**Background**

Stone workshops lift slabs off a roller conveyor by hand crane, which takes two people and breaks edges. They need a slab loader: a machine that grips a slab from above by vacuum and carries it in a straight line to a stack. We are a small firm that builds to order, about 30 a year, each for a single customer.

**Goals**

- Payload 300 kg; slabs from 1,400 x 1,050 to 3,300 x 1,400 mm.
- Conveyor and stack have centre lines 2,150 mm apart. Vertical stroke 1,100 mm, down to a slab top 150 mm above the floor and up over a stack of 1,000 mm.
- One slab every 45 s, 300 a day.
- Picking up a full slab at the stack lowers the structure there by 3 mm at most.
- At the lowest working vacuum the grip holds twice the payload (EN 13155), and for 5 minutes after a power failure.

**Constraints**

- The conveyor is 1,200 mm wide, with its rollers 800 mm above the floor. Under it 650 mm of height is free, between legs 2,000 mm apart.
- Nothing may stand on the floor at the stack or beyond it, since pallets come in there by fork truck.
- Clear height 4.2 m; concrete floor that may be drilled.
- Supply 380 V three-phase, 3.55 kW connected. The control cabinet is separate and must unplug.
- Whole machine at most 3,000 kg; heaviest piece to handle on site 1,200 kg.
- Wet stone dust, 5 to 40 °C.
- Cost to make: 17,000 euros.
- Our shop saws, cuts, bends, welds, turns, mills up to beam length, paints and assembles. Suppliers nearby cast, forge, cut gears, harden, grind, plate and mould.

**Design reasoning**

**The support must stand behind the conveyor**

The stack has to stay free, so whatever holds the load up stands on the conveyor's far side. I put the support's front face 950 mm from the conveyor's centre line, which puts the stack at 3,100 mm. The lift line travels from 840 to 3,240 mm between limit switches, with buffers 100 mm further each way.

A portal is stiffer, but needs posts at the stack. A slewing jib turns the slab as it moves it and needs a second pivot to turn it back. That leaves one column with a fixed cantilever beam and a carriage.

The slab is 300 kg; I estimate the pad frame at 200 kg and the carriage at 230 kg. At the outer buffer they give 730 x 9.81 x 3.34 = 24 kN m. The beam, estimated at 700 kg, adds 12 kN m.

**Holding 36 kN m on a drilled floor**

Ballast some 0.3 m behind the tipping edge would have to weigh 36,000 / (9.81 x 0.3) = 12 t, four times the mass limit. Instead the base runs forward under the conveyor. It is 203 mm high and its front feet stand 1.60 m ahead of the column, just past the conveyor's edge. About those feet the load tips with 14 kN m, and the column's own 870 kg holds back 16 kN m. Eight M24 anchors take jolts and the rest.

The column is a box of 775 x 580 mm: a 19 mm front wall, 12.7 mm for the others, and three diaphragms inside. Twelve M16 screws and two dowels hold the beam. If the stays carried nothing, the top six screws would share 36 / 0.54 = 67 kN, or 11 kN each.

**A beam with a slot, and two stays**

With a single tube the lift chain would hang beside it and twist it. Two tubes, 178 mm square with 9.5 mm walls, leave a slot of 406 mm, and the chain drops through its middle.

The tubes are strong enough alone but soft. A full slab at the stack would lower them by Fa³/3EI = 2,943 x 3,100³ / (3 x 210,000 x 57,000,000) = 2.4 mm, which leaves little of the 3 mm for carriage, column, base and floor. Deeper tubes would add mass and height. Two 35 mm square stays rise at 7.2 degrees to the column's head and add 2EA sin²/L = 2.2 kN/mm at the beam's nose. The sag at the stack falls below 1 mm, with column and floor taken as rigid. An M20 screw at each stay's upper end levels the beam.

**Straight rails on a welded beam**

Rails on raw tube would need shims at every screw. Instead 17.5 mm bars are welded on, the beam is stress relieved, and the seats are milled to 14 mm beside datum shoulders in one set-up. Two size 30 profile rails and a module 3 rack go on them. The deck's block tracks and the side plates' bushing seats are milled in the same way.

The carriage wraps the beam, and its lower tie is screwed on after the carriage has been lowered. The knees under the beam are stepped, so the tie passes 5 mm below them at the inner buffer.

**Travel: force to spare, so it is limited**

Ramping 730 kg at 0.5 m/s² takes 365 N, about 470 N with friction. A 1 kW servo with a 10:1 planetary reducer and a 20-tooth pinion gives 3.18 x 10 x 0.95 / 0.030 = 1.0 kN continuously. It could reach 942 mm/s; 500 is enough.

The peak of 3 kN would overload the lift's guides, so the driver is limited to 1.2 kN. The carriage then stops from full speed in about 80 mm, inside the 100 mm overrun.

**Lift: two rods and one chain**

A telescopic mast saves height but needs nested guides. The hall has height to spare, so two plain 40 mm rods, 950 mm apart, slide in long ball bushings. Their top bolts reach 3.64 m at the upper buffer.

A 16A roller chain carries the frame. Frame and slab weigh 4.9 kN against its 56 kN breaking load. A ball screw would need protection from stone dust over the whole stroke. The chain's free end heaps up in a box in the slot.

On the 13-tooth sprocket, of radius 53 mm, 4.9 kN asks 260 N m. A 1.8 kW servo with a 30:1 worm reducer gives 11.5 x 30 x 0.8 = 276 N m, and the reducer is rated at 410. A bevel-planetary reducer loses less power but costs more, and the cost aim decides for the worm. It hangs on the sprocket shaft by its hollow hub. A torque arm 200 mm long presses a rubber mount with 1.3 kN. At 1,500 rpm the lift would run at 275 mm/s; I set 250. Both motors have spring-applied brakes.

**Eight pads, of which four must suffice**

The frame is a ladder of 50.8 x 101.6 x 4 mm tube. Each pad seals 250 x 150 mm, so it holds 2.25 kN at -60 kPa, where lifting is released. At -50 kPa the alarm sounds and the slab is set down. There the four inner pads alone hold 7.5 kN, 2.3 times the payload as it speeds up at 1 m/s².

Hand valves shut off the end pads for short slabs. Vacuum saving valves in the end pads' two outlets shut off a leak there. A latching valve keeps its state without current, and a non-return valve on the frame and a 28 l tank keep the vacuum.

Each pad slides 30 mm on two ground stems in ball bushings, so it doesn't cock when it lands on an edge. Its saddle clamps to the tube with a knob.

**Cut plate and stock tube at thirty a year**

Casting patterns and press dies don't pay at this volume. Nearly all structure is sawn tube or bar and laser-cut S235 plate, welded and painted. Only the stays are S355. Pinion, sprocket and lift shaft are turned from C45, and the teeth are induction hardened. Pad plates are aluminium, to spare the lift motor. Guides, drives, chains, valves and the pump set are bought.

**Cables that move twice**

Cables enter at the column's back through eight sockets that differ in size or key, so no plug fits another's socket. Those for carriage and frame leave the column's side, lie in a tray along the beam and pass through an energy chain to the carriage. A second chain drops to the frame. Both its legs stand outside the left stay, 25 mm clear.

**From floor to first slab**

Anchor the base, bolt on the column, then the beam with rails and blocks. Lower the carriage, close its tie and fit the stays. Bolt the frame to the rods, thread the chain, then fit pads, tray and hoses. The travel reducer shifts with its plate to reset backlash. Each pad unit comes off with its hose, one knob and two screws.

**Check against the brief**

- Payload: not shown yet, even for a slab gripped at its middle; how far off-centre the rods' bushings allow is to be worked out and tested. The lift is rated at 5.1 kN for 4.9 kN, which leaves little if the frame turns out heavier than estimated, and speeding up asks 500 x 10.81 = 5.4 kN for a moment. The frame must be weighed and the motor's heating over a cycle worked out.
- Slab sizes: met. The inner pads span 1,240 x 950 mm, inside the smallest slab's 1,400 x 1,050, all eight 2,939 x 950 mm.
- Centre distance and stroke: met, with 2,400 and 1,100 mm between switches. Pad faces go from 85 to 1,185 mm above the floor.
- 45 s: full strokes take 29 s; gripping and release to be tested.
- 300 slabs a day: wear to be tested.
- 3 mm sag: under 1 mm from beam and stays; carriage, column, base and floor to be tested.
- Twice the payload at lowest vacuum: met, 2.3 times. Five minutes without power: to be tested on rough stone.
- Conveyor and free stack side: met. Under the conveyor the base is 203 mm high and the pump set beside it 585 mm, of 650 free. They reach at most 790 mm from the middle, and the legs stand at 1,000. The front feet end 0.7 m short of the widest slab on the stack.
- Height: met, 3.64 m of 4.2. Floor: met, with drilled anchors.
- Supply: the three motors' ratings add up to the limit, 1.8 + 1.0 + 0.75 = 3.55 kW. Their losses and the cabinet's 24 V supply come on top, so with all three at full power the limit is exceeded. The controller therefore never runs lift and travel together: that leaves 3.55 - 1.8 - 0.75 = 1.0 kW for losses and the 24 V supply, and costs no time, since the 29 s count one stroke after another. The real draw is still to be tested. Separate cabinet: met, with eight plugs and one bolted earth.
- Mass: estimated at 2,500 kg, to be weighed. Heaviest piece: met, the column at 870 kg of 1,200.
- Wet dust and temperature: wipers, a water trap and sealed sockets; to be tested.
- Cost: not costed, so the 17,000 euros aren't shown; parts and shop hours must be priced before release. Cut plate, stock tube, plain rods and the worm reducer serve it.

I see three weak spots and accept none. The inner pads are one circuit, so every slab must cover all four, and a crack or torn seal under one can drop the slab. Before release a second circuit with its own tank and non-return valve must be worked out; the model has only one. The frame hangs on a single chain; if it breaks, frame and slab drop, perhaps on someone at the hand valves. So safety under the lifted frame is missed: before release a second chain must be added that can hold both alone. The model doesn't have it. Two chains side by side are 66 mm wide, while the chain box is 43 mm wide inside, the guard 56 mm and the gap between the lift shaft's pedestals 65 mm. Sprocket, shaft, pedestals, box, guard, deck slot, chain stop and anchor have to be worked out anew, and with them how the chains share the load and how a break is noticed. The rods' bushings depend on the gentle ramp: with the frame fully raised I estimate 1 kN a ball row against 2.2 kN rated, and 3.1 against 4 kN static at the driver's limit, both still to be tested. Just above the rollers a slab hangs 1.1 m under the bushings instead of 0.75 m, and the same stop would give 3.1 x 1.1 / 0.75 = 4.5 kN, so the controller lets a slab travel only with the frame within 25 mm of its top switch, as read from the lift's encoder. There the stop gives at most 3.1 x 0.775 / 0.75 = 3.2 kN. An off-centre slab adds to that, so this point stays open: the sum must be redone with one, and if it passes 4 kN the rods need bushings set further apart.

design.py (build123d, millimetres) builds the pieces and their assembly, and ends with product, the parts list, where each made piece names the folder of its shop programs. Its other words: bodies: what moves as one, the first standing still; joins: how the copies of a body hold; joints: a tree, each at 0 in the pose drawn; holds_by: the pair that keeps a setting, or hand, or load; stops: copies that meet at the end of a range; couples: gears, screws, belts and cables; followers: pushed along until they touch; springs: their two ends; cables: drawn only; order: each copy with the way it comes from, and how far; show: about six seconds of the product at work; stands: false if it is held, hung or bolted down; mounted: what a wall, door or bench holds; beside: lies by the product; carries: the load of its use; yearly: how many are made in a year; spec: the ratings, loads, sizes and flows of such a product; drives: what moves each axis; tools: tool points with their payload; unit: two parts of one bought reducer or screw. Part 1 of 4:

FILE: design.py
"""Single-column cantilever vacuum slab loader, 300 kg: a travel axis along the beam and a chain lift.

x runs along the pad frame and y along the beam toward the column; the origin lies on the floor under the column's front face.
"""
import math
from collections import namedtuple

from build123d import *


UP, DOWN, RIGHT, LEFT, BACK, FRONT = (0, 0, 1), (0, 0, -1), (1, 0, 0), (-1, 0, 0), (0, 1, 0), (0, -1, 0)
SIDES = (1, -1)
STANDING = (Align.CENTER, Align.CENTER, Align.MIN)
HANGING = (Align.CENTER, Align.CENTER, Align.MAX)

# A set of like holes. kind: cut (with the outline), drill, tap or ream. A blind tapped hole has its thread's length.
Holes = namedtuple("Holes", "kind d points depth along thread pitch sink", defaults=(DOWN, None, None, None))
COARSE = {3: 0.5, 4: 0.7, 5: 0.8, 6: 1, 8: 1.25, 10: 1.5, 14: 2, 16: 2, 20: 2.5, 24: 3}
G18, G18_PITCH, G14, G14_PITCH, G38, G38_PITCH = 9.73, 0.907, 13.16, 1.337, 16.66, 1.337  # ISO 228 pipe threads G1/8, G1/4 and G3/8
GLAND_THREAD, GLAND_PITCH = 25, 1.5  # M25 x 1.5 to EN 60423
TAP_DRILLS = {3: 2.5, 4: 3.3, 5: 4.2, 6: 5, 8: 6.8, 10: 8.5, 14: 12, 16: 14, 20: 17.5, G14: 11.8, G38: 15.5, GLAND_THREAD: 23.5}
EDGE = 0.5  # the chamfer on turned edges


def through(kind, d, points, thickness, **more):
    """Holes through a plate that lies on z = 0."""
    return Holes(kind, d, [(x, y, thickness) for x, y in points], thickness, **more)


def grid(xs, ys):
    return [(x, y) for x in xs for y in ys]


def pair(half, middle=0):
    return (middle + half, middle - half)


def row(first, pitch, count):
    return [first + pitch * i for i in range(count)]


def polar(radius, angles):
    return [(radius * math.cos(math.radians(a)), radius * math.sin(math.radians(a))) for a in angles]


def eased(corners, radii):
    """A line through corners, each rounded as far as its legs allow: (corner's number, point, direction) at both ends and at each end of an arc."""
    points = [Vector(c) for c in corners]
    legs = [b - a for a, b in zip(points, points[1:])]
    wanted = [0, *(r * math.tan(math.radians(a.get_angle(b)) / 2) for a, b, r in zip(legs, legs[1:], radii)), 0]
    share = [min(1, leg.length / max(a + b, 1e-9)) for leg, a, b in zip(legs, wanted, wanted[1:])]
    stations = [(0, points[0], legs[0].normalized())]
    for k in range(1, len(legs)):
        back, before, after = wanted[k] * min(share[k - 1], share[k]), legs[k - 1].normalized(), legs[k].normalized()
        stations += [(k, points[k] - before * back, before), (k, points[k] + after * back, after)]
    stations.append((len(legs), points[-1], legs[-1].normalized()))
    return [s for s, later in zip(stations, stations[1:]) if (s[1] - later[1]).length > 2] + stations[-1:]


# ---------------------------------------------------------------- stock thicknesses
T2, T3, T5, T6, T10, T13, T16, T19 = 1.9, 3.04, 4.76, 6.35, 9.53, 12.7, 15.88, 19.05
VENT = 6  # lets the air out of a closed tube while it is welded
SKIM = 1.5  # milled off a plate after welding, where a bearing is screwed on

# ---------------------------------------------------------------- the two axes
CAR_Y, FRAME_TOP = -3115, 1310
PAYLOAD, LIFT_FORCE = 300, 5100  # kg; N
CAR_OUT, CAR_IN = -3340, -740  # where the carriage meets its buffers
TRAVEL_RANGE = (CAR_OUT - CAR_Y, CAR_IN - CAR_Y)
LIFT_STROKE = 1100  # between the limit switches
TRAVEL_OVERRUN, LIFT_OVERRUN = 100, 40  # room to stop in, from a limit switch to the buffers behind it

# ---------------------------------------------------------------- base
BASE_W, BASE_FRONT, BASE_REAR = 762, -1550, 660
BASE_TUBE_W, BASE_H, BASE_WALL = 101.6, 203.2, T10
BASE_X = (BASE_W - BASE_TUBE_W) / 2
BASE_SIDE_L = BASE_REAR - BASE_FRONT - BASE_TUBE_W
BASE_CROSS_L = BASE_W - 2 * BASE_TUBE_W
BASE_VENT = [Holes("drill", VENT, [(0, -BASE_TUBE_W / 2, 0)], BASE_WALL, BACK)]
FRONT_LUG, SIDE_LUG, LUG_H = 101.6, 76.2, BASE_H - T19
FRONT_LUGS = grid(pair(BASE_X), [BASE_FRONT - FRONT_LUG / 2])
SIDE_LUGS = grid(pair((BASE_W + SIDE_LUG) / 2), (-810, 30, 590))
ANCHOR_HOLE = [through("cut", 26, [(0, 0)], T19)]  # M24 floor anchors
SEAT_L, SEAT_T = 736.6, 25.4  # bars under the column's foot
FOOT_FRONT, FOOT_Z = -80, BASE_H + SEAT_T
SEAT_YS = (FOOT_FRONT + BASE_TUBE_W / 2, BASE_REAR - BASE_TUBE_W / 2)
FOOT_BOLT_XS, FOOT_BOLT_OUT = row(-320, 160, 5), 15
FOOT_BOLTS = grid(FOOT_BOLT_XS, (SEAT_YS[0] - FOOT_BOLT_OUT, SEAT_YS[1] + FOOT_BOLT_OUT))
SEAT_HOLES = [through("tap", 20, grid(FOOT_BOLT_XS, [-FOOT_BOLT_OUT]), SEAT_T)]
FOOT_HOLES = [through("cut", 22, FOOT_BOLTS, T19)]

# ---------------------------------------------------------------- beam
BEAM_L, BEAM_W, BEAM_Z = 3670, 762, 1870
TUBE, TUBE_WALL = 177.8, T10
TUBE_X, TUBE_Z, TUBE_TOP = (BEAM_W - TUBE) / 2, BEAM_Z + TUBE / 2, BEAM_Z + TUBE
NOSE_H, NOSE_BACK = 295, T13 - BEAM_L
FLANGE_TOP, FLANGE_UNDER, FLANGE_FOOT, FLANGE_LEG_X = 2135, 1845, 1560, 255
ROOT_BOLTS = grid((*pair(60), *pair(180), *pair(300)), [2098]) + grid(pair(120), [1895]) + grid(pair(295), (1620, 1760))  # 12 x M16
ROOT_DOWELS = grid(pair(120), [1990])  # a round pin and a diamond pin, which bears 0.15 of error in their pitch
ROOT_WAY, ROOT_WAY_D = [(TUBE_X, TUBE_Z)], 40  # the switch leads run inside the right tube
FLANGE_HOLES = [through("cut", 17.5, ROOT_BOLTS, T19), through("cut", ROOT_WAY_D + 10, ROOT_WAY, T19),
                Holes("ream", 16.03, [(x, z, 0) for x, z in ROOT_DOWELS], T19, UP, sink=19)]
KNEE_X = 340
KNEE_OUTLINE = [(0, 0), (-690, 0), (-690, -15), (-445, -100), (-330, -100), (-295, -170), (-40, -295), (0, -295)]

SEAT_BAR_T, SEAT_H = 17.462, 14  # the seats of rails and rack are milled on the welded beam, each down to SEAT_H beside a datum shoulder
RAIL_X, RAIL_SEAT_W, RAIL_Z = 300, 50.8, TUBE_TOP + SEAT_H
RAIL_W, RAIL_H, RAIL_PITCH, RAIL_COUNT = 28, 26, 80, 39  # profile rail, size 30
RAIL_L, RAIL_FRONT, RAIL_SINK = RAIL_PITCH * RAIL_COUNT, -3505, 12
RAIL_SCREW_YS = row(RAIL_PITCH / 2, RAIL_PITCH, RAIL_COUNT)
RAIL_SEAT_HOLES = [through("tap", 8, grid([0], RAIL_SCREW_YS), SEAT_H)]
BLOCK_W, BLOCK_H, BLOCK_L, BLOCK_BODY_L, BLOCK_THREAD = 60, 45, 97, 70, 10
BLOCK_HOLES, BLOCK_SEAT_W = grid(pair(20), pair(20)), 64

MODULE, PINION_TEETH, BACKLASH = 3, 20, 0.12  # rack and pinion
TOOTH_PITCH, PINION_R = math.pi * MODULE, MODULE * PINION_TEETH / 2
RACK_SIZE, RACK_TEETH, RACK_BACK, RACK_HOLE_X, RACK_SINK = 29, 290, -250, 10, 9
RACK_L, RACK_SEAT_W, RACK_SEAT_EDGE = RACK_TEETH * TOOTH_PITCH, 28.575, 22
RACK_SCREW_YS = row(46, 120, 23)
RACK_SEAT_HOLES = [through("tap", 8, grid([RACK_HOLE_X], RACK_SCREW_YS), SEAT_H)]
PINION_X, PINION_Y = RACK_BACK + RACK_SIZE - MODULE + PINION_R, 280
RACK_FRONT = CAR_Y + PINION_Y - 30 * TOOTH_PITCH

# ---------------------------------------------------------------- carriage: y counts from the lift line
ROD_X, ROD_D, ROD_L = 475, 40, 2200
BUSHING_AXIS, BUSHING_W, BUSHING_L, BUSHING_FLANGE, BUSHING_Z = 40, 102, 175, 62, 1935.5  # linear bushing unit SC40LUU
BUSHING_HOLES, BUSHING_SEAT = grid(pair(40), pair(70)), (BUSHING_W + 10, BUSHING_L + 10, 10)
CAR_FRONT, CAR_REAR, CAR_UNDER, CAR_TOP = -145, 340, 1752, 2140
CAR_OUTER = ROD_X - BUSHING_AXIS + SKIM
CAR_INNER = CAR_OUTER - T16
DECK_Z = RAIL_Z + BLOCK_H - SKIM
DECK_TOP, SIDE_Z = DECK_Z + T19, CAR_UNDER + T13
BLOCKS = grid(pair(RAIL_X), (CAR_FRONT + 60, CAR_REAR - 60))
BLOCK_SCREWS = [(x + u, y + v) for x, y in BLOCKS for u, v in BLOCK_HOLES]
TIE_SCREW_YS = row(CAR_FRONT + 42.5, 100, 5)
TIE_SCREWS = grid(pair(CAR_INNER + T16 / 2), TIE_SCREW_YS)
TIE_WINDOW = (90, 160)
TIE_HOLES = [through("drill", 9, TIE_SCREWS, T13)]

BUFFER, BUFFER_Z, STOP_X, STOP_BAR, STOP_H = 50, 67, 275, 63.5, 88.9  # end stops
STOP_YS = (CAR_OUT + CAR_FRONT - BUFFER, CAR_IN + CAR_REAR + BUFFER)
STOP_SCREWS = grid(pair(18), pair(18, STOP_BAR / 2))
STOP_HOLES = [through("drill", 9, STOP_SCREWS, STOP_H), Holes("tap", 10, [(0, 0, BUFFER_Z)], 20, BACK, thread=14)]
STOP_SCREW_SPOTS = [(u, y + way * v) for y, way in zip(STOP_YS, (-1, 1)) for u, v in STOP_SCREWS]

# ---------------------------------------------------------------- lift drive
CHAIN_PITCH, ROLLER_D, CHAIN_PIN, CHAIN_INNER, LINK_T, LINK_H = 25.4, 15.88, 7.94, 15.88, 3.2, 24  # ISO 606 16A
TEETH, TIP_R, TOOTH_W, SEAT_R, SEAT_ANGLE, FLANK_R = 13, 59, 15, 8.1, 64, 40  # sprocket to ISO 606
PITCH_R = CHAIN_PITCH / 2 / math.sin(math.pi / TEETH)
HUB_D, HUB_END, SET_SCREW_Y = 66, 26, 17
PILLOW_Y, PILLOW_AXIS, PILLOW_L, PILLOW_W, PILLOW_FOOT, PILLOW_BOLTS = 58, 47.6, 167, 48, 18, pair(63.5)  # UCP207
RING_IN, RING_OUT, RING_SCREW = 17.5, 25.4, 19.4
PEDESTAL_H, PEDESTAL_W, PEDESTAL_L, PAD_BAR_T = 101.6, 50.8, 180, 15.875
PEDESTAL_TOP = DECK_TOP + PEDESTAL_H + PAD_BAR_T
PEDESTAL_BAR_HOLES = [through("tap", 14, grid(PILLOW_BOLTS, [0]), PAD_BAR_T)]
LIFT_X, LIFT_Z = -PITCH_R, PEDESTAL_TOP + PILLOW_AXIS
JOURNAL_D, SHAFT_SEAT_D, SHAFT_COLLAR_D, SHAFT_PLAY = 35, 40, 48, 0.03
SHAFT_FRONT, SHAFT_REAR, SHAFT_STEP = -85, 213, PILLOW_Y - RING_IN
SHAFT_HOLES = [Holes("tap", 10, [(0, 0, SHAFT_REAR)], 28, thread=22)]
WORM_HUB, WORM_CENTRES, WORM_RATIO, WORM_FOOT, WORM_FLANGE = 140, 90, 30, 103, 129.5  # worm reducer NMRV090
WORM_Y = PILLOW_Y + RING_OUT + WORM_HUB / 2  # it hangs on the shaft, its hub drawn against the rear bearing by an end screw
Key = namedtuple("Key", "w h length middle shaft_d sunk")  # parallel keys to DIN 6885 A
SPROCKET_KEY, WHEEL_KEY = Key(12, 8, 50, 0, SHAFT_SEAT_D, 5), Key(10, 8, 80, WORM_Y, JOURNAL_D, 5)
HUB_WASHER_D, HUB_WASHER_HOLES = 48, [through("cut", 11, [(0, 0)], T6)]
WORM_FEET, WORM_FOOT_T = grid((-70, 102), pair(50)), 20
TORQUE_ARM_L, TORQUE_ARM_FOOT, TORQUE_ARM_Z = 200, ((-90, 122), pair(68)), LIFT_Z - WORM_FOOT - T13  # keeps the reducer from turning, and no more
TORQUE_ARM_HOLES = [Holes("drill", 13.5, [(x, y, 0) for x, y in WORM_FEET], T13, UP, sink=27), through("cut", 11, [(TORQUE_ARM_L, 0)], T13)]
ARM_MOUNT_D, ARM_MOUNT_H, ARM_MOUNT_AT = 60, TORQUE_ARM_Z - DECK_TOP, (LIFT_X + TORQUE_ARM_L, WORM_Y)  # a rubber mount, pressed with 1.3 kN
LIFT_MOTOR_AT = (LIFT_X + WORM_CENTRES, WORM_Y, LIFT_Z + WORM_FLANGE)
Servo = namedtuple("Servo", "size flange body length cap pilot circle hole notch shaft shaft_l key plugs")
LIFT_SERVO = Servo(130, 14, 160, 208, 96, 110, 145, 9, 26, 22, 50, 6, (105, 185))
TRAVEL_SERVO = Servo(80, 8, 95, 165, 72, 70, 90, 6.6, 15, 19, 35, 6, (70, 145))

GUARD_R, GUARD_GAP, GUARD_FOOT, GUARD_SLOT, GUARD_BEND_R = 135, 56, 32, 52, 3
GUARD_H, GUARD_W = LIFT_Z - DECK_TOP, GUARD_GAP + 2 * T3
GUARD_SCREWS = grid(pair(GUARD_R + 21), [0])
GUARD_HOLES = [through("cut", 6.6, GUARD_SCREWS, T3)]
Crescent = namedtuple("Crescent", "radius width thickness start end")  # an arc of plastic with round ends; angles in degrees
KEEPER = Crescent(79.5, 25, 44.45, 70, 180)  # keeps the chain in the teeth
KEEPER_SCREWS = polar(KEEPER.radius, (85, 165))
KEEPER_HOLES = [Holes("tap", 6, [(x, y, 0) for x, y in KEEPER_SCREWS], 22, UP, thread=17)]
CHEEK_HOLES = [through("cut", 6.6, KEEPER_SCREWS, T3)]
BOX_L, BOX_W, BOX_WALL, BOX_X, BOX_Z, BOX_H = 165.1, 50.8, 4, -101.7, 1870, 352  # the chain's tail heaps up in it to 100 under the rim
STRIPPER_OUTLINE = [(-37, -14), (-37, -100), (-12, -100), (-12, -50), (-32, -14)]  # about the shaft; one beside each face of the teeth lifts the links out
TAIL_LAYER, TAIL_LAYERS, TAIL_XS, TAIL_END_X = 31, 8, (-132, -40), -163
RUN_LINKS, TAIL_LINKS, WRAP_FROM = 36, 56, 2  # five links of the tail are still slack when the frame is down on its buffers


def tail_pins():
    """The chain's pins (x, z): over the sprocket, down onto the folds in the box, and up its wall to the pin that holds the end."""
    step = 2 * math.pi / TEETH
    pins = [Vector(LIFT_X + PITCH_R * math.cos(k * step), LIFT_Z + PITCH_R * math.sin(k * step)) for k in range(WRAP_FROM, TEETH // 2 + 1)]
    layers = row(BOX_Z + LINK_H / 2 + 0.5, TAIL_LAYER, TAIL_LAYERS)[::-1]
    turns = [pins[-1].X, *(TAIL_XS[k % 2] for k in range(1, TAIL_LAYERS)), TAIL_END_X]
    with BuildLine() as path:
        FilletPolyline(pins[-1], *((x, z) for k, z in enumerate(layers) for x in turns[k:k + 2]), (TAIL_END_X, LIFT_Z), radius=TAIL_LAYER / 2 - 0.5)
    for point in (edge @ (mm / edge.length) for edge in path.wire().order_edges() for mm in range(int(edge.length))):
        if (point - pins[-1]).length >= CHAIN_PITCH:
            pins.append(pins[-1] + (point - pins[-1]).normalized() * CHAIN_PITCH)
    return [(p.X, p.Y) for p in pins[:TAIL_LINKS + 1]]


TAIL_PINS = tail_pins()
PIN_SEAT = 7.91  # reamed for a hardened pin of the chain's own size
TAIL_SPOT = (TAIL_PINS[-1][1] - BOX_Z - BOX_H / 2, BOX_X - TAIL_PINS[-1][0])
BOX_HOLES = [Holes("ream", PIN_SEAT, [(*TAIL_SPOT, BOX_W / 2)], BOX_W)]
TAIL_BOSS_W, TAIL_BOSS_UP = 25, BOX_Z + BOX_H + 10 - TAIL_PINS[-1][1]  # two of them carry the tail's pin close beside the link
TAIL_BOSS_HOLES = [through("ream", PIN_SEAT, [(0, 0)], T10)]
BOX_LUG, BOX_LUG_X, BOX_LUG_SCREW_Y = (50, 32), -125, 18
BOX_LUG_HOLES = [through("cut", 6.6, [(0, BOX_LUG_SCREW_Y)], T6)]
BOX_LUG_SCREWS = grid([BOX_LUG_X], pair(BOX_W / 2 + BOX_LUG_SCREW_Y))
ANCHOR_BAR, ANCHOR_TONGUE, ANCHOR_SHOULDER, ANCHOR_OVER = 34.925, 22.2, 20, 11
ANCHOR_PIN_Z = LIFT_Z - RUN_LINKS * CHAIN_PITCH - FRAME_TOP
ANCHOR_HOLES = [Holes("tap", 16, [(0, 0, 0)], 38, UP, thread=30), Holes("ream", 8, [(0, -ANCHOR_TONGUE / 2, ANCHOR_PIN_Z)], ANCHOR_TONGUE, BACK)]
# A block on the chain meets two buffers under the deck at the top of the lift; collars on the rods land on buffer rings at the bottom
CHAIN_STOP_XS, CHAIN_STOP_L, CHAIN_STOP_H, CHAIN_STOP_SLOT, CHAIN_SLOT = (-12.7, 22.225), 76.2, 57.15, 29.5, 36
STOP_LINK, LIFT_BUFFER, LIFT_BUFFERS = 13, 25, grid([0], pair(30.5))
CHAIN_STOP_Z = LIFT_Z - (STOP_LINK + 0.5) * CHAIN_PITCH
CHAIN_STOP_HOLES = [Holes("ream", PIN_SEAT, [(0, -CHAIN_STOP_L / 2, z) for z in pair(CHAIN_PITCH / 2)], CHAIN_STOP_L, BACK)]
LIFT_UP = DECK_Z - LIFT_BUFFER - CHAIN_STOP_Z - CHAIN_STOP_H / 2
LIFT_RANGE = (LIFT_UP - LIFT_STROKE - 2 * LIFT_OVERRUN, LIFT_UP)
COLLAR_D, COLLAR_T, COLLAR_SCREW_X, COLLAR_SCREW_ZS, BUFFER_RING_T = 64, 50, 26, (12, 38), 15
COLLAR_LOW = BUSHING_Z + BUSHING_L / 2 + BUFFER_RING_T
COLLAR_Z = COLLAR_LOW - LIFT_RANGE[0]
TOP_BAR_W = 50
TOP_BAR_HOLES = [through("cut", 17.5, grid(pair(ROD_X), [0]), T10)]

# ---------------------------------------------------------------- travel drive
PLANET_D, PLANET_H, PLANET_RATIO, PLANET_PILOT, PLANET_SHAFT, PLANET_SHOULDER = 90, 100, 10, 60, 20, 4  # planetary reducer PLE90
PLANET_SCREWS = polar(40, row(45, 90, 4))
PINION_GUARD = Crescent(46, 20, 34.925, -107, 107)  # its ends shut the two nips between pinion and rack
PINION_GUARD_SCREWS = polar(PINION_GUARD.radius, pair(75))
PINION_GUARD_HOLES = [through("drill", 6.6, PINION_GUARD_SCREWS, PINION_GUARD.thickness)]
MOUNT_SCREWS, MOUNT_SIZE, MOUNT_PLAY = grid(pair(60), pair(42)), (144, 112), 3
MOUNT_HOLES = [through("tap", 8, MOUNT_SCREWS, T10), through("tap", 6, PINION_GUARD_SCREWS, T10), through("cut", PLANET_PILOT + 0.4, [(0, 0)], T10),
               Holes("drill", 6.6, [(x, y, 0) for x, y in PLANET_SCREWS], T10, UP, sink=13.6)]
PINION_FACE, PINION_L, PINION_HUB, PINION_KEY_W, PINION_KEY_TO = 30, 39.5, 40, 6, 12.8
PINION_Z = DECK_Z - PLANET_SHOULDER - PINION_L
END_WASHER_D, END_WASHER_HOLES = 30, [through("cut", 6.6, [(0, 0)], T3)]

# ---------------------------------------------------------------- tray and energy chains
TRAY_X, TRAY_W, TRAY_H, TRAY_L, TRAY_FRONT, TRAY_BEND_R = 620, 120, 95, 1785, -3760, 2
TRAY_Z, TRAY_HOLE_END, TRAY_HOLE_XS = TUBE_TOP + T13, 65, pair(30)
TRAY_JOINT, TRAY_REAR = TRAY_FRONT + TRAY_L, TRAY_FRONT + 2 * TRAY_L
TRAY_SCREWS = grid(TRAY_HOLE_XS, (TRAY_HOLE_END, TRAY_L - TRAY_HOLE_END))
TRAY_ARM_W, TRAY_ARM_FROM, TRAY_ARM_TO = 50.8, 280, 680
TRAY_ARM_EARTH = (450, 0)
TRAY_ARM_HOLES = [through("tap", 6, [*grid([TRAY_X + x for x in TRAY_HOLE_XS], [0.4]), TRAY_ARM_EARTH], T13)]
SPLICE_SIZE, SPLICE_HOLES = (110, 180), [through("tap", 6, grid(TRAY_HOLE_XS, pair(TRAY_HOLE_END)), T6)]
TRAY_FOOT, TRAY_FOOT_X, TRAY_FOOT_Z = 44.45, 368, 1965
TRAY_FOOT_BOLTS = grid([TRAY_FOOT_X - 27], (1982, 2022))
TRAY_FOOT_HOLES = [Holes("drill", 9, [(TRAY_FOOT_X - x, T5, z - TRAY_FOOT_Z) for x, z in TRAY_FOOT_BOLTS], T5, FRONT)]
NOSE_HOLES = [through("tap", 8, TRAY_FOOT_BOLTS, T13)]

DRAG_PITCH, DRAG_H, DRAG_CHEEK, DRAG_BAR, DRAG_FOOT, DRAG_FLOOR = 66, 50, 10, 6, 70, 4
Drag = namedtuple("Drag", "width out bend back sag")  # outer width; links before the loop, in it and after it; degrees by which the first run sags
TRAVEL_DRAG, LIFT_DRAG = Drag(98, 7, 4, 19, 5), Drag(74, 9, 6, 21, 0)


def drag_pins(drag):
    """An energy chain's pivots: from its foot out along x, round toward +y, and back."""
    step, pins = (180 - drag.sag) / drag.bend, [Vector()]
    for heading in [drag.sag] * drag.out + row(drag.sag + step / 2, step, drag.bend) + [180] * drag.back:
        pins.append(pins[-1] + Vector(DRAG_PITCH, 0).rotate(Axis.Z, heading))
    return pins


TRAVEL_DRAG_END, LIFT_DRAG_END = drag_pins(TRAVEL_DRAG)[-1], drag_pins(LIFT_DRAG)[-1]
TRAVEL_DRAG_R, LIFT_DRAG_R = (DRAG_PITCH / 2 / math.sin(math.radians(180 - d.sag) / 2 / d.bend) for d in (TRAVEL_DRAG, LIFT_DRAG))
DRAG_SCREWS, SHOE_SCREWS, SHOE_L = grid([-52], pair(16)), grid([-10], pair(18)), 70
DRAG_LOW = TRAY_Z + T2 + DRAG_FLOOR + 0.2 + DRAG_H / 2
DRAG_HIGH, TRAVEL_DRAG_Y = DRAG_LOW + TRAVEL_DRAG_END.Y, 75
TRAVEL_SHOE_Y = CAR_Y + TRAVEL_DRAG_Y - TRAVEL_DRAG_END.X
TRAVEL_LOOP_Y = TRAVEL_SHOE_Y - CAR_Y - TRAVEL_DRAG.back * DRAG_PITCH
TRAY_SHOE_SCREWS = [(w, TRAVEL_SHOE_Y - u - TRAY_FRONT) for u, w in SHOE_SCREWS]
TRAY_HOLES = [through("cut", 6.6, TRAY_SCREWS, T2), through("cut", 5.5, TRAY_SHOE_SCREWS, T2)]
POST, POST_WALL, POST_Y, POST_Z, ARM_W, ARM_END = 38.1, 4, 122, 2050, 60, 680
ARM_Z = DRAG_HIGH - DRAG_H / 2 - T10
ARM_SCREWS = [(TRAY_X + w, TRAVEL_DRAG_Y - u) for u, w in DRAG_SCREWS]
ARM_HOLES = [through("tap", 6, ARM_SCREWS, T10)]
GUSSET_OUTLINE = [(0, 0), (175, 0), (175, -8), (20, -62), (0, -62)]
LIFT_DRAG_X, LIFT_DRAG_Y, LIFT_DRAG_Z = DRAG_H / 2 - CAR_OUTER, 250, 2250  # both legs stand outside the left stay, 25 clear of it at every height
LIFT_LOOP_Z = LIFT_DRAG_Z + LIFT_DRAG.out * DRAG_PITCH
LIFT_LEG_X, LIFT_SHOE_Z = LIFT_DRAG_X - LIFT_DRAG_END.Y, LIFT_DRAG_Z + LIFT_DRAG_END.X - FRAME_TOP
UPRIGHT_W, DECK_UPRIGHT_Z, DECK_UPRIGHT_H, FRAME_UPRIGHT_H = 70, 2100, 125, 180
DECK_UPRIGHT_HOLES = [through("tap", 6, [(w, LIFT_DRAG_Z + u - DECK_UPRIGHT_Z) for u, w in DRAG_SCREWS], T6)]
FRAME_UPRIGHT_HOLES = [through("tap", 5, [(w, LIFT_SHOE_Z + u - T6) for u, w in SHOE_SCREWS], T6)]

# ---------------------------------------------------------------- switches and terminal boxes
STRIP_L, STRIP_H, STRIP_Z, STRIP_TAB = 575, 28, 2020, 30
SWITCH_L, SWITCH_W, SWITCH_T, SWITCH_SCREWS = 70, 28, 26, pair(20)
LEVER_X, LEVER_L, LEVER_ROLLER, LEVER_TRIP, LEVER_SWING = 45, 101, 18, 15, 60  # a lever trips at 15 degrees; at 41 the deck rides over it
TRIP_REACH = round(TRAVEL_OVERRUN + LEVER_L * math.sin(math.radians(LEVER_TRIP)) - LEVER_ROLLER / 2)  # from a lever's pivot to the cam's end at the buffers
CAM_L, CAM_W = 122, 35  # a tongue of the deck, which works the front switches
PROX, PROX_L, PROX_GAP, PROX_SCREWS = 18, 34, 2.5, grid([-10], pair(5))
PROX_Z = DECK_Z - PROX_GAP - PROX_L / 2
Strip = namedtuple("Strip", "start switch sensor screws way_in")  # places along y
FRONT_STRIP = Strip(-3625, CAR_OUT + CAR_FRONT - CAM_L + TRIP_REACH - LEVER_X, -3440, (-3400, -3070), -3636)
REAR_STRIP = Strip(-890, CAR_IN + CAR_REAR - TRIP_REACH + LEVER_X, -680, (-870, -560), -357)
STRIPS, LEAD_HOLE_D, LEAD_HOLE_Z = (FRONT_STRIP, REAR_STRIP), 12, 1970
LEAD_HOLE_YS = [y for s in STRIPS for y in (s.way_in, s.sensor)]
FRONT_STRIP_HOLES, REAR_STRIP_HOLES = ([through("drill", 5.5, grid(s.screws, [STRIP_Z]), T5),
                                        through("tap", 4, [(s.switch + u, STRIP_Z) for u in SWITCH_SCREWS], T5),
                                        through("tap", 3, [(s.sensor + v, PROX_Z + u) for u, v in PROX_SCREWS], T5)] for s in STRIPS)
LEFT_BEAM_HOLES = [Holes("tap", 8, [(u - STOP_X + TUBE_X, y, TUBE / 2) for u, y in STOP_SCREW_SPOTS], TUBE_WALL),
                   Holes("drill", VENT, [(0, -200, -TUBE / 2)], TUBE_WALL, UP)]
RIGHT_BEAM_HOLES = [Holes("tap", 8, [(u + STOP_X - TUBE_X, y, TUBE / 2) for u, y in STOP_SCREW_SPOTS], TUBE_WALL),
                    Holes("tap", 5, [(TUBE / 2, y, STRIP_Z - TUBE_Z) for s in STRIPS for y in s.screws], TUBE_WALL, LEFT),
                    Holes("drill", LEAD_HOLE_D, [(TUBE / 2, y, LEAD_HOLE_Z - TUBE_Z) for y in LEAD_HOLE_YS], TUBE_WALL, LEFT)]
HANGER_Y, HANGER_W, HANGER_Z, HANGER_TOP, FEELER_ANGLE = 55, 30, 1475, 1838, 25  # the top switch's lever hangs 25 degrees off plumb, and rolls along the spine
HANGER_SWITCH_Z = round(FRAME_TOP + LIFT_UP - LIFT_OVERRUN + LEVER_ROLLER / 2 + LEVER_L * math.cos(math.radians(FEELER_ANGLE + LEVER_TRIP)) + LEVER_X)
HANGER_SCREWS = grid([HANGER_Y], (1785, 1825))
HANGER_HOLES = [through("drill", 6.6, HANGER_SCREWS, T13), Holes("tap", 4, [(HANGER_Y - HANGER_W / 2, HANGER_SWITCH_Z + u, T13 / 2) for u in SWITCH_SCREWS], 12, RIGHT, thread=9)]
LOW_PROX_Y, LOW_PROX_Z = COLLAR_D / 2 + PROX_GAP + PROX_L / 2, COLLAR_LOW + LIFT_OVERRUN - PROX / 2  # sees the left collar all through the overrun
SENSOR_TAB = ((-ROD_X - 15, -CAR_OUTER), pair(12.5, BUSHING_W / 2 + 14.5))
SENSOR_TAB_HOLES = [through("tap", 3, [(v - ROD_X, LOW_PROX_Y - u) for u, v in PROX_SCREWS], T6)]
TIE_SCREW_HOLES = Holes("tap", 8, [(y, SIDE_Z, T16 / 2) for y in TIE_SCREW_YS], 26, BACK, thread=20)
BUSHING_SCREWS = [(u, BUSHING_Z + v) for u, v in BUSHING_HOLES]
RIGHT_SIDE_HOLES = [through("tap", 8, BUSHING_SCREWS, T16), TIE_SCREW_HOLES]
LEFT_SIDE_HOLES = RIGHT_SIDE_HOLES + [through("tap", 6, HANGER_SCREWS, T16)]
Case = namedtuple("Case", "x y size screws entries")  # terminal boxes
Entry = namedtuple("Entry", "d across z way")  # a cable's way out of a box; across counts from the lift line, z from the box's floor
CONDUIT_D, CONDUIT_Y, CASE_FOOT, TERMINALS_W = 21, LIFT_DRAG_Y - 13, 4, 16
DECK_CASE = Case(230, 108, (80, 110, 55), grid(pair(50), [-30]), [Entry(10, 230, 31.5, BACK), Entry(CONDUIT_D, 110, 31.5, LEFT), Entry(5, 88, 31.5, LEFT), Entry(4, 95, 31.5, LEFT)])
FRAME_CASE = Case(-478, CONDUIT_Y - 11, (56, 54, 42), grid(pair(18), [-35]),
                  [Entry(CONDUIT_D, CONDUIT_Y, 18, LEFT), *(Entry(d, CONDUIT_Y - off, 28, RIGHT) for d, off in ((5, 10), (4, 19), (4, 28)))])
DECK_EARTHS, FRAME_EARTH = [(200, 310), (-378, 328)], (-535, LIFT_DRAG_Y + 32)  # balls and grease don't bond carriage and frame, so wires do

DECK_HOLES = [through("drill", 9, BLOCK_SCREWS, T19), through("tap", 10, [ARM_MOUNT_AT], T19),
              through("drill", 8 + MOUNT_PLAY, [(PINION_X + x, PINION_Y + y) for x, y in MOUNT_SCREWS], T19),
              through("tap", 6, [(LIFT_X + x, y) for x, y in GUARD_SCREWS] + BOX_LUG_SCREWS + DECK_EARTHS, T19),
              Holes("tap", 6, [(x, y, 0) for x, y in LIFT_BUFFERS], 14, UP, thread=10),
              through("tap", 5, [(DECK_CASE.x + u, DECK_CASE.y + v) for u, v in DECK_CASE.screws], T19)]

# ---------------------------------------------------------------- column
COL_W, COL_D, COL_TOP = 775, 580, 2560
WALL_Z, WALL_TOP = FOOT_Z + T19, COL_TOP - T13
DIAPHRAGM_ZS, DIAPHRAGM_WINDOW, DIAPHRAGM_SNIPE = (1000, 1540, 2130), (540, 380), 15
DOOR_Z, DOOR_SIZE, DOOR_OPENING = 600, (440, 360), (380, 300)
DOOR_SCREWS = grid((-205, 0, 205), pair(165))
SOCKET_XS = row(-154, 44, 8)
Insert = namedtuple("Insert", "barrel key poles")  # power, encoder and signal sockets differ in size, and those of one size in the angle of their key
INSERTS = {"Pump socket": Insert(28, 0, 4), "Lift socket": Insert(28, 120, 6), "Travel socket": Insert(28, 240, 6), "Lift encoder socket": Insert(19, 0, 9),
           "Travel encoder socket": Insert(19, 180, 9), "Socket": Insert(23, 0, 12), "Front switch socket": Insert(15, 0, 5), "Rear switch socket": Insert(15, 180, 5)}
# The supply's earth has a fixed terminal on the column's back. From studs beside it wires go to plug plate and carriage, and one from the front to beam and tray
EARTH_Z = 390
MAIN_EARTH, COLUMN_EARTHS, PLATE_EARTH, FRONT_EARTH = (110, EARTH_Z), grid((-110, -44), [EARTH_Z]), (-110, -100), (360, 2190)
DOOR_HOLES = [through("cut", 6.6, DOOR_SCREWS, T5), through("tap", GLAND_THREAD, grid(SOCKET_XS, [0]), T5, pitch=GLAND_PITCH), through("tap", 6, [PLATE_EARTH], T5)]
COLUMN_BACK_HOLES = [through("tap", 6, [(x, DOOR_Z + z) for x, z in DOOR_SCREWS] + COLUMN_EARTHS, T13), through("tap", 8, [MAIN_EARTH], T13)]
FILTER_Z, FILTER_OUT, FILTER_SCREWS = 440, 55, grid(pair(25), [55])
GLANDS = [(230, 470), (SOCKET_XS[0], DOOR_Z)]
COLUMN_FRONT_HOLES = [through("tap", 16, ROOT_BOLTS, T19), through("ream", 15.98, ROOT_DOWELS, T19), through("cut", ROOT_WAY_D, ROOT_WAY, T19),
                      through("tap", 6, [*((x, FILTER_Z + z) for x, z in FILTER_SCREWS), FRONT_EARTH], T19), through("tap", GLAND_THREAD, GLANDS, T19, pitch=GLAND_PITCH)]
OUTLET_Y, OUTLET_Z, OUTLET_SIZE = 280, 1990, (120, 40)

STAY, STAY_X, STAY_ANGLE, STAY_EYE, STAY_L = 34.925, 344, 7.2, 28, 3624
STAY_SPAN = STAY_L + 16  # a bolt draws the stay up across this gap until the beam is level, and a thin nut locks it
STAY_PIN, STAY_PIN_D, STAY_PIN_L, FORK_GAP = (-3615, 2135), 20, 70, 36  # a clevis pin between two lugs: 20 kN shear it with 32 MPa
FORK_W = FORK_GAP + 2 * T13
STAY_WAY = (0, math.cos(math.radians(STAY_ANGLE)), math.sin(math.radians(STAY_ANGLE)))
STAY_UP = (0, -STAY_WAY[2], STAY_WAY[1])
STAY_HOLES = [Holes("drill", STAY_PIN_D, [(STAY / 2, 0, 0)], STAY, LEFT), Holes("tap", 20, [(0, STAY_L, 0)], 55, FRONT, thread=45)]
STAY_LUG_OUTLINE = [(0, TUBE_TOP - STAY_PIN[1]), (120, TUBE_TOP - STAY_PIN[1]), (120, -70), (75, 30), (0, 30)]  # a gusset on the tube
STAY_LUG_HOLES = [through("drill", STAY_PIN_D, [(STAY_PIN[0] - NOSE_BACK, 0)], T13)]
STAY_BLOCK_W, STAY_BLOCK_T, STAY_BLOCK_OVER = 44.45, 50.8, 28
STAY_BLOCK_UNDER = (STAY_PIN[1] + (STAY_SPAN + STAY_BLOCK_T / 2) * STAY_WAY[2] - COL_TOP) / STAY_WAY[1]
STAY_BLOCK_HOLES = [Holes("drill", 21, [(0, STAY_BLOCK_T / 2, 0)], STAY_BLOCK_T, FRONT)]
PUMP_AT, TANK_D, TANK_L, TANK_Z = (-640, -260, 0), 250, 620, 235

# ---------------------------------------------------------------- pad frame: z counts from its top
FRAME_L, FRAME_W, BAR_W, BAR_H, BAR_WALL = 2700, 1150, 50.8, 101.6, 4
END_X, LONG_Y = (FRAME_L - BAR_W) / 2, (FRAME_W - BAR_W) / 2
SPINE_L, CROSS_L = FRAME_L - 2 * BAR_W, LONG_Y - BAR_W
BAR_VENT = [Holes("drill", VENT, [(0, 0, -BAR_H / 2)], BAR_WALL, UP)]
SLEEVE_D, SLEEVE_WALL, SLEEVE_HOLE, SLEEVE_XS = 28.575, 5.5, 28.97, (ROD_X, 0, -ROD_X)  # keep the bolts from crushing the spine; the drill is 1 9/64 inch
SOCKET_D, SOCKET_H, SOCKET_DEPTH, SOCKET_BORE, SOCKET_CUP = 50, 14, 8, 17.5, ROD_D + 0.02  # the outer two carry a cup for the rod; both cups are bored in one set-up after welding
ROD_Z = SOCKET_H - SOCKET_DEPTH
TEE_XS, TEE_Z, TEE_ARM, TEE_LUG = (1200, 660, -660, -1200), 10, 28, 18
TIE_XS, TIE_W, TIE_T = (*pair(820), *pair(1030)), 5, 1.2
SPINE_TIE_XS, TIED_Y, TIED_ZS = (135, -200), BAR_W / 2 + 5.5, (-14, -26)  # two hoses lie along the spine's back
EYE_X, EYE_Z = -130, -78
EYE_SCREWS = [(EYE_X + v, EYE_Z - u) for u, v in PROX_SCREWS]
SPINE_HOLES = [Holes("drill", SLEEVE_HOLE, [(x, 0, BAR_H / 2) for x in SLEEVE_XS], BAR_H),
               Holes("tap", 4, [(x + math.copysign(TEE_LUG, x), 0, BAR_H / 2) for x in TEE_XS], BAR_WALL),
               Holes("tap", 3, [(x, BAR_W / 2, BAR_H / 2 + z) for x, z in EYE_SCREWS], BAR_WALL, FRONT)]

HOSE_D, MAIN_D = 10, 16
MANIFOLD_X, MANIFOLD_Y, MANIFOLD_L, MANIFOLD_W, MANIFOLD_H = -404, LIFT_DRAG_Y + 14, 190, 38.1, 31.75
OUTLET_XS, VALVE_X, VALVE_SIZE, VALVE_FOOT = row(80, 28, 4), 42, (70, 32, 46), 22.5
TEE_OUTLETS = (2, 3, 1, 0)  # the outlet that feeds each tee, from the right end to the left
VALVE_SEAT_Z, POPPET_T, POPPET_LIFT, EXHAUST = 14, 4, 8, (VALVE_X + 20, 0, 37)
VALVE_PORTS, VALVE_SCREWS = pair(13, VALVE_X), [(VALVE_X - 26, 12), (VALVE_X + 26, -12)]
MANIFOLD_SCREWS = grid((94, 150), [12.5])
GALLERY_L, INLET_L = 140, 36
MANIFOLD_TOP_HOLES = [Holes("drill", 8, [(x, 0, MANIFOLD_H) for x in VALVE_PORTS], MANIFOLD_H / 2), through("drill", 5.5, MANIFOLD_SCREWS, MANIFOLD_H),
                      Holes("tap", 4, [(x, y, MANIFOLD_H) for x, y in VALVE_SCREWS], 11.5, thread=9)]
MANIFOLD_SIDE_HOLES = [Holes("tap", G14, [(x, -MANIFOLD_W / 2, MANIFOLD_H / 2) for x in OUTLET_XS], MANIFOLD_W / 2, BACK, thread=11, pitch=G14_PITCH)]
MANIFOLD_END_HOLES = [Holes("tap", G38, [(0, 0, MANIFOLD_H / 2)], INLET_L, RIGHT, thread=12, pitch=G38_PITCH),
                      Holes("tap", G14, [(MANIFOLD_L, 0, MANIFOLD_H / 2)], GALLERY_L, LEFT, thread=12, pitch=G14_PITCH)]
VALVE_PLATE = (-712, -200, LIFT_DRAG_Y - 65, LIFT_DRAG_Y + 41)  # from x, to x, from y, to y
VALVE_PLATE_HOLES = [through("tap", 5, [(MANIFOLD_X + x, MANIFOLD_Y + y) for x, y in MANIFOLD_SCREWS]
                             + [(FRAME_CASE.x + u, FRAME_CASE.y + v) for u, v in FRAME_CASE.screws], T6), through("tap", 6, [FRAME_EARTH], T6)]

PAD_L, PAD_W, PAD_TOP, PAD_Y, PAD_TRAVEL, SEAL_W, SEAL_T = 290, 190, -168, 380, 30, 20, 10
PAD_CORNER, SEAL_CORNER = 4, 8
REST_L, REST_W, REST_T = 200, 40, T6  # the slab is drawn up to this rubber, which limits the seal's squeeze to 36% and covers the stems' holes
PADS = grid((END_X, ROD_X, -ROD_X, -END_X), pair(PAD_Y))
STEM_XS, PORT = pair(77), (75, -50)
PAD_HOLES = [through("tap", 8, grid(STEM_XS, [0]), T13), through("tap", G14, [PORT], T13, pitch=G14_PITCH)]
STRAP_L, STRAP_W, STRAP_Z = 200, 50.8, -BAR_H - T10
SADDLE_T, SADDLE_GAP, SADDLE_OVER, SADDLE_BEND_R, SADDLE_L, SADDLE_SCREWS = T6, BAR_W + 1.2, 1, 6.5, 116, grid(pair(47), [0])
SADDLE_TOP = SADDLE_OVER + SADDLE_T
SADDLE_HOLES = [through("drill", 6.6, SADDLE_SCREWS, SADDLE_T), Holes("drill", 10.5, [(0, 0, BAR_H + SADDLE_TOP)], SADDLE_T)]
# The stems run in long ball bushings LMHC12LUU, so a pad that lands on a sheet's edge slides and doesn't cock
BUSH_BORE, BUSH_D, BUSH_L, BUSH_FLANGE, BUSH_FLANGE_W, BUSH_FLANGE_T, BUSH_SINK = 12, 21, 57, 42, 28, 6, 4.1
BUSH_OUT, BUSH_SCREWS = (BUSH_L - BUSH_FLANGE_T) / 2, grid([0], pair(16))
STRAP_HOLES = [through("tap", 6, SADDLE_SCREWS, T10), through("drill", BUSH_D + 0.5, grid(STEM_XS, [0]), T10), through("tap", 4, [(x, y) for x in STEM_XS for _, y in BUSH_SCREWS], T10)]
STEM_D, STEM_HEX, STEM_FOOT, STEM_TIP, STEM_LEAD, STEM_RELIEF = 11.99, 17.462, 12, 15, 0.9, (6.2, 2.5)
STEM_L = BUSH_FLANGE_T + BUSH_OUT - BAR_H - PAD_TOP
STEM_HEX_L, STEM_ENDS = STEM_L - BUSH_L - PAD_TRAVEL, ((0, DOWN, STEM_FOOT), (STEM_L, UP, STEM_TIP))
SPRING_D, SPRING_WIRE, SPRING_COILS, SPRING_FREE, SPRING_FITTED = 26, 1.8, 5, 66, STRAP_Z - PAD_TOP
FITTING_H, CHECK_VALVE_H, SLIDE_VALVE_H = 32, 40, 72


# ================================================================ features that many pieces share
def drill(*sets):
    """Cuts sets of Holes into the part that is being built."""
    for h in sets:
        with Locations(*[Plane(p, z_dir=-Vector(h.along)) for p in h.points]):
            if h.thread:
                Cylinder(TAP_DRILLS[h.d] / 2, h.depth, align=HANGING, mode=Mode.SUBTRACT)
            Cylinder(h.d / 2, h.thread or h.depth, align=HANGING, mode=Mode.SUBTRACT)
            if h.sink:
                Cone(h.d / 2, h.sink / 2, (h.sink - h.d) / 2, align=HANGING, mode=Mode.SUBTRACT)


def block(xs, ys, zs, mode=Mode.ADD):
    """A block between two values on each axis."""
    with Locations(tuple(sum(span) / 2 for span in (xs, ys, zs))):
        Box(*(abs(b - a) for a, b in (xs, ys, zs)), mode=mode)


def peg(d, start, way, length, mode=Mode.ADD):
    """A round boss, or a bore, from a point along a direction."""
    with Locations(Plane(start, z_dir=way)):
        Cylinder(d / 2, length, align=STANDING, mode=mode)


def panel(xs, ys, mode=Mode.ADD):
    """A rectangle between two values on each axis of the sketch."""
    with Locations((sum(xs) / 2, sum(ys) / 2)):
        Rectangle(abs(xs[1] - xs[0]), abs(ys[1] - ys[0]), mode=mode)


def outline(points, plane=Plane.XY):
    with BuildSketch(plane) as sketch:
        with BuildLine():
            Polyline(*points, close=True)
        make_face()
    return sketch.sketch


def hexagon(across_flats, z):
    with BuildSketch(Plane.XY.offset(z)) as sketch:
        RegularPolygon(across_flats / 2, 6, major_radius=False)
    return sketch.sketch


def hollow_section(plane, w, h, wall):
    """Cold-formed tube: the outer corners have a radius of two walls."""
    with BuildSketch(plane) as sketch:
        RectangleRounded(w, h, 2 * wall)
        RectangleRounded(w - 2 * wall, h - 2 * wall, wall, mode=Mode.SUBTRACT)
    return sketch.sketch


def tube_length(w, h, wall, length, holes=(), mitred=False):
    """A length of tube, centred along x; mitres leave its +y side the longer."""
    with BuildPart() as tube:
        extrude(hollow_section(Plane.YZ, w, h, wall), amount=length / 2 + w * mitred, both=True)
        for way in SIDES if mitred else ():
            split(bisect_by=Plane((way * length / 2, 0, 0), z_dir=(-way, 1, 0)))
        drill(*holes)
    return tube.part


def flat(xs, ys, thickness, holes=(), corner=0):
    """A rectangular plate or bar on z = 0."""
    with BuildPart() as plate:
        with BuildSketch() as sketch:
            panel(xs, ys)
            if corner:
                fillet(sketch.vertices(), corner)
        extrude(amount=thickness)
        drill(*holes)
    return plate.part


def angle_outline(leg, wall):
    return [(0, 0), (leg, 0), (leg, wall), (wall, wall), (wall, leg), (0, leg)]

def bent_strip(plane, middle_line, radius, thickness):
    """The section of bent sheet, from the corners of its middle line and the inner radius."""
    with BuildSketch(plane) as sketch:
        with BuildLine():
            FilletPolyline(*middle_line, radius=radius + thickness / 2)
        trace(line_width=thickness)
    return sketch.sketch


def crescent_outline(arc):
    with BuildSketch() as sketch:
        SlotArc(CenterArc((0, 0), arc.radius, arc.start, arc.end - arc.start, mode=Mode.PRIVATE), arc.width)
    return sketch.sketch


def crescent(arc, holes):
    with BuildPart() as piece:
        extrude(crescent_outline(arc), amount=arc.thickness, dir=UP)
        drill(*holes)
    return piece.part


# ================================================================ base
def make_base_side():
    return tube_length(BASE_TUBE_W, BASE_H, BASE_WALL, BASE_SIDE_L, BASE_VENT, mitred=True)


def make_base_end():
    return tube_length(BASE_TUBE_W, BASE_H, BASE_WALL, 2 * BASE_X, BASE_VENT, mitred=True)


def make_base_cross():
    return tube_length(BASE_TUBE_W, BASE_H, BASE_WALL, BASE_CROSS_L, BASE_VENT)


def make_front_lug():
    return tube_length(FRONT_LUG, FRONT_LUG, T6, LUG_H)


def make_side_lug():
    return tube_length(SIDE_LUG, SIDE_LUG, T6, LUG_H)


def make_front_foot():
    return flat(pair(FRONT_LUG / 2), pair(FRONT_LUG / 2), T19, ANCHOR_HOLE, corner=6)


def make_side_foot():
    return flat(pair(SIDE_LUG / 2), pair(SIDE_LUG / 2), T19, ANCHOR_HOLE, corner=6)


def make_column_seat():
    return flat(pair(SEAT_L / 2), pair(BASE_TUBE_W / 2), SEAT_T, SEAT_HOLES)


# ================================================================ column: the walls are drawn flat, with their height along y
def make_column_foot():
    return flat(pair(COL_W / 2), (FOOT_FRONT, BASE_REAR), T19, FOOT_HOLES, corner=10)


def make_column_front():
    return flat(pair(COL_W / 2), (WALL_Z, WALL_TOP), T19, COLUMN_FRONT_HOLES)


def make_column_back():
    with BuildPart() as wall:
        with BuildSketch():
            panel(pair(COL_W / 2), (WALL_Z, WALL_TOP))
            with Locations((0, DOOR_Z)):
                RectangleRounded(*DOOR_OPENING, 25, mode=Mode.SUBTRACT)
        extrude(amount=T13)
        drill(*COLUMN_BACK_HOLES)
    return wall.part


def make_column_left():
    return flat((T19, COL_D - T13), (WALL_Z, WALL_TOP), T13)


def make_column_right():
    with BuildPart() as wall:
        with BuildSketch():
            panel((T19, COL_D - T13), (WALL_Z, WALL_TOP))
            with Locations((OUTLET_Y, OUTLET_Z)):
                SlotOverall(*OUTLET_SIZE, mode=Mode.SUBTRACT)
        extrude(amount=T13)
    return wall.part


def make_column_cap():
    return flat(pair(COL_W / 2), (0, COL_D), T13)


def make_diaphragm():
    """Stiffens the column; its corners are sniped to pass the walls' welds."""
    with BuildPart() as plate:
        with BuildSketch() as sketch:
            panel(pair(COL_W / 2 - T13), (T19, COL_D - T13))
            chamfer(sketch.vertices(), DIAPHRAGM_SNIPE)
            with Locations((0, COL_D / 2)):
                RectangleRounded(*DIAPHRAGM_WINDOW, 50, mode=Mode.SUBTRACT)
        extrude(amount=T10)
    return plate.part


def make_plug_plate():
    return flat(pair(DOOR_SIZE[0] / 2), pair(DOOR_SIZE[1] / 2), T5, DOOR_HOLES, corner=10)


def make_stay_block():
    """Leans with the stay; its foot is sawn to stand on the column's cap."""
    with BuildPart() as anchor:
        block(pair(STAY_BLOCK_W / 2), pair(STAY_BLOCK_T / 2), (-2 * STAY_BLOCK_UNDER, STAY_BLOCK_OVER))
        split(bisect_by=Plane((0, 0, -STAY_BLOCK_UNDER), z_dir=(0, STAY_WAY[2], STAY_WAY[1])))
        drill(*STAY_BLOCK_HOLES)
    return anchor.part


# ================================================================ beam
def beam_tube(holes):
    with BuildPart() as tube:
        extrude(hollow_section(Plane.XZ.offset(T19), TUBE, TUBE, TUBE_WALL), amount=-NOSE_BACK - T19)
        drill(*holes)
    return tube.part


def make_left_beam():
    return beam_tube(LEFT_BEAM_HOLES)


def make_right_beam():
    return beam_tube(RIGHT_BEAM_HOLES)


def make_root_flange():
    """Its two legs run down behind the knees."""
    with BuildPart() as flange:
        with BuildSketch() as sketch:
            panel(pair(BEAM_W / 2), (FLANGE_FOOT, FLANGE_TOP))
            panel(pair(FLANGE_LEG_X), (FLANGE_FOOT, FLANGE_UNDER), mode=Mode.SUBTRACT)
            fillet(sketch.vertices(), 10)
        extrude(amount=T19)
        drill(*FLANGE_HOLES)
    return flange.part


def make_nose_plate():
    return flat(pair(BEAM_W / 2), (BEAM_Z, BEAM_Z + NOSE_H), T13, NOSE_HOLES, corner=2)


def make_knee():
    with BuildPart() as knee:
        extrude(outline(KNEE_OUTLINE), amount=T13, dir=UP)
    return knee.part


def milled_seat(xs, length, shoulder, holes):
    """A bar that is milled down to its height, all but a shoulder on its left."""
    with BuildPart() as seat:
        block(xs, (0, length), (0, SEAT_BAR_T))
        block((shoulder, xs[1]), (0, length), (SEAT_H, SEAT_BAR_T), Mode.SUBTRACT)
        drill(*holes)
    return seat.part


def make_rail_seat():
    return milled_seat((-RAIL_SEAT_W / 2, RAIL_SEAT_W / 2), RAIL_L, -RAIL_W / 2, RAIL_SEAT_HOLES)


def make_rack_seat():
    return milled_seat((RACK_SEAT_EDGE - RACK_SEAT_W, RACK_SEAT_EDGE), RACK_L, 0, RACK_SEAT_HOLES)


def make_stay_lug():
    with BuildPart() as lug:
        extrude(outline(STAY_LUG_OUTLINE), amount=T13, dir=UP)
        drill(*STAY_LUG_HOLES)
    return lug.part


def make_stay():
    with BuildPart() as stay:
        block(pair(STAY / 2), (-STAY_EYE, STAY_L), pair(STAY / 2))
        drill(*STAY_HOLES)
    return stay.part


def make_end_stop():
    return flat(pair(STOP_BAR / 2), (0, STOP_BAR), STOP_H, STOP_HOLES)


def switch_strip(strip, holes):
    """A strip with a tab that holds the proximity switch up under the deck."""
    with BuildPart() as plate:
        with BuildSketch() as sketch:
            panel((strip.start, strip.start + STRIP_L), pair(STRIP_H / 2, STRIP_Z))
            panel(pair(STRIP_TAB / 2, strip.sensor), (STRIP_Z, PROX_Z + 5))
            fillet(sketch.vertices(), 3)
        extrude(amount=T5)
        drill(*holes)
    return plate.part


def make_front_strip():
    return switch_strip(FRONT_STRIP, FRONT_STRIP_HOLES)


def make_rear_strip():
    return switch_strip(REAR_STRIP, REAR_STRIP_HOLES)


# ================================================================ cable tray
def make_tray():
    half = (TRAY_W - T2) / 2
    with BuildPart() as tray:
        extrude(bent_strip(Plane.XZ, [(-half, TRAY_H), (-half, T2 / 2), (half, T2 / 2), (half, TRAY_H)], TRAY_BEND_R, T2), amount=TRAY_L, dir=BACK)
        drill(*TRAY_HOLES)
    return tray.part


def make_tray_splice():
    return flat(pair(SPLICE_SIZE[0] / 2), pair(SPLICE_SIZE[1] / 2), T6, SPLICE_HOLES, corner=5)


def make_tray_arm():
    return flat((TRAY_ARM_FROM, TRAY_ARM_TO), pair(TRAY_ARM_W / 2), T13, TRAY_ARM_HOLES)


def make_tray_foot():
    with BuildPart() as foot:
        extrude(outline(angle_outline(TRAY_FOOT, T5)), amount=TUBE_TOP - TRAY_FOOT_Z, dir=UP)
        drill(*TRAY_FOOT_HOLES)
    return foot.part


# ================================================================ carriage
def deck_blank():
    """A window for the chain and its box, a notch for the travel reducer, and the cam for the front switches."""
    with BuildPart() as deck:
        with BuildSketch():
            panel(pair(CAR_INNER), (CAR_FRONT, CAR_REAR))
            panel((CAR_INNER - CAM_W, CAR_INNER), (CAR_FRONT - CAM_L, CAR_FRONT))
            panel(pair(BOX_L / 2 + 0.5, BOX_X), pair(BOX_W / 2 + 0.5), mode=Mode.SUBTRACT)
            panel((BOX_X, LINK_H), pair(CHAIN_SLOT / 2), mode=Mode.SUBTRACT)
            with Locations((PINION_X, PINION_Y + PLANET_D / 2)):
                SlotCenterToCenter(PLANET_D, PLANET_D + MOUNT_PLAY, rotation=90, mode=Mode.SUBTRACT)
        extrude(amount=T19)
    return deck.part


def make_deck():
    """Two milled tracks underneath seat the four blocks in one plane; wide holes set the pinion's backlash."""
    with BuildPart() as deck:
        add(deck_blank())
        for x in pair(RAIL_X):
            block(pair(BLOCK_SEAT_W / 2, x), (CAR_FRONT, CAR_REAR), (0, SKIM), Mode.SUBTRACT)
        drill(*DECK_HOLES)
    return deck.part


def side_blank():
    return flat((CAR_FRONT, CAR_REAR), (SIDE_Z, CAR_TOP), T16)


def side_plate(outer_z, holes):
    """The bushing's seat is milled into the outer face once the carriage is welded."""
    with BuildPart() as plate:
        add(side_blank())
        with BuildSketch(Plane.XY.offset(outer_z)), Locations((0, BUSHING_Z)):
            RectangleRounded(*BUSHING_SEAT)
        extrude(amount=SKIM, both=True, mode=Mode.SUBTRACT)
        drill(*holes)
    return plate.part


def make_right_side():
    return side_plate(T16, RIGHT_SIDE_HOLES)


def make_left_side():
    return side_plate(0, LEFT_SIDE_HOLES)


def make_lower_tie():
    with BuildPart() as tie:
        with BuildSketch():
            panel(pair(CAR_OUTER), (CAR_FRONT, CAR_REAR))
            RectangleRounded(*TIE_WINDOW, 8, mode=Mode.SUBTRACT)
        extrude(amount=T13)
        drill(*TIE_HOLES)
    return tie.part


def make_pedestal():
    return tube_length(PEDESTAL_W, PEDESTAL_H, T6, PEDESTAL_L)


def make_pedestal_bar():
    return flat(pair(PILLOW_L / 2), pair(PEDESTAL_W / 2), PAD_BAR_T, PEDESTAL_BAR_HOLES)


def make_chain_box():
    return tube_length(BOX_L, BOX_W, BOX_WALL, BOX_H, BOX_HOLES)


def make_chain_stripper():
    with BuildPart() as finger:
        extrude(outline(STRIPPER_OUTLINE), amount=T13, dir=UP)
    return finger.part


def make_tail_boss():
    with BuildPart() as boss:
        with BuildSketch():
            Circle(TAIL_BOSS_W / 2)
            panel(pair(TAIL_BOSS_W / 2), (0, TAIL_BOSS_UP))
        extrude(amount=T10)
        drill(*TAIL_BOSS_HOLES)
    return boss.part
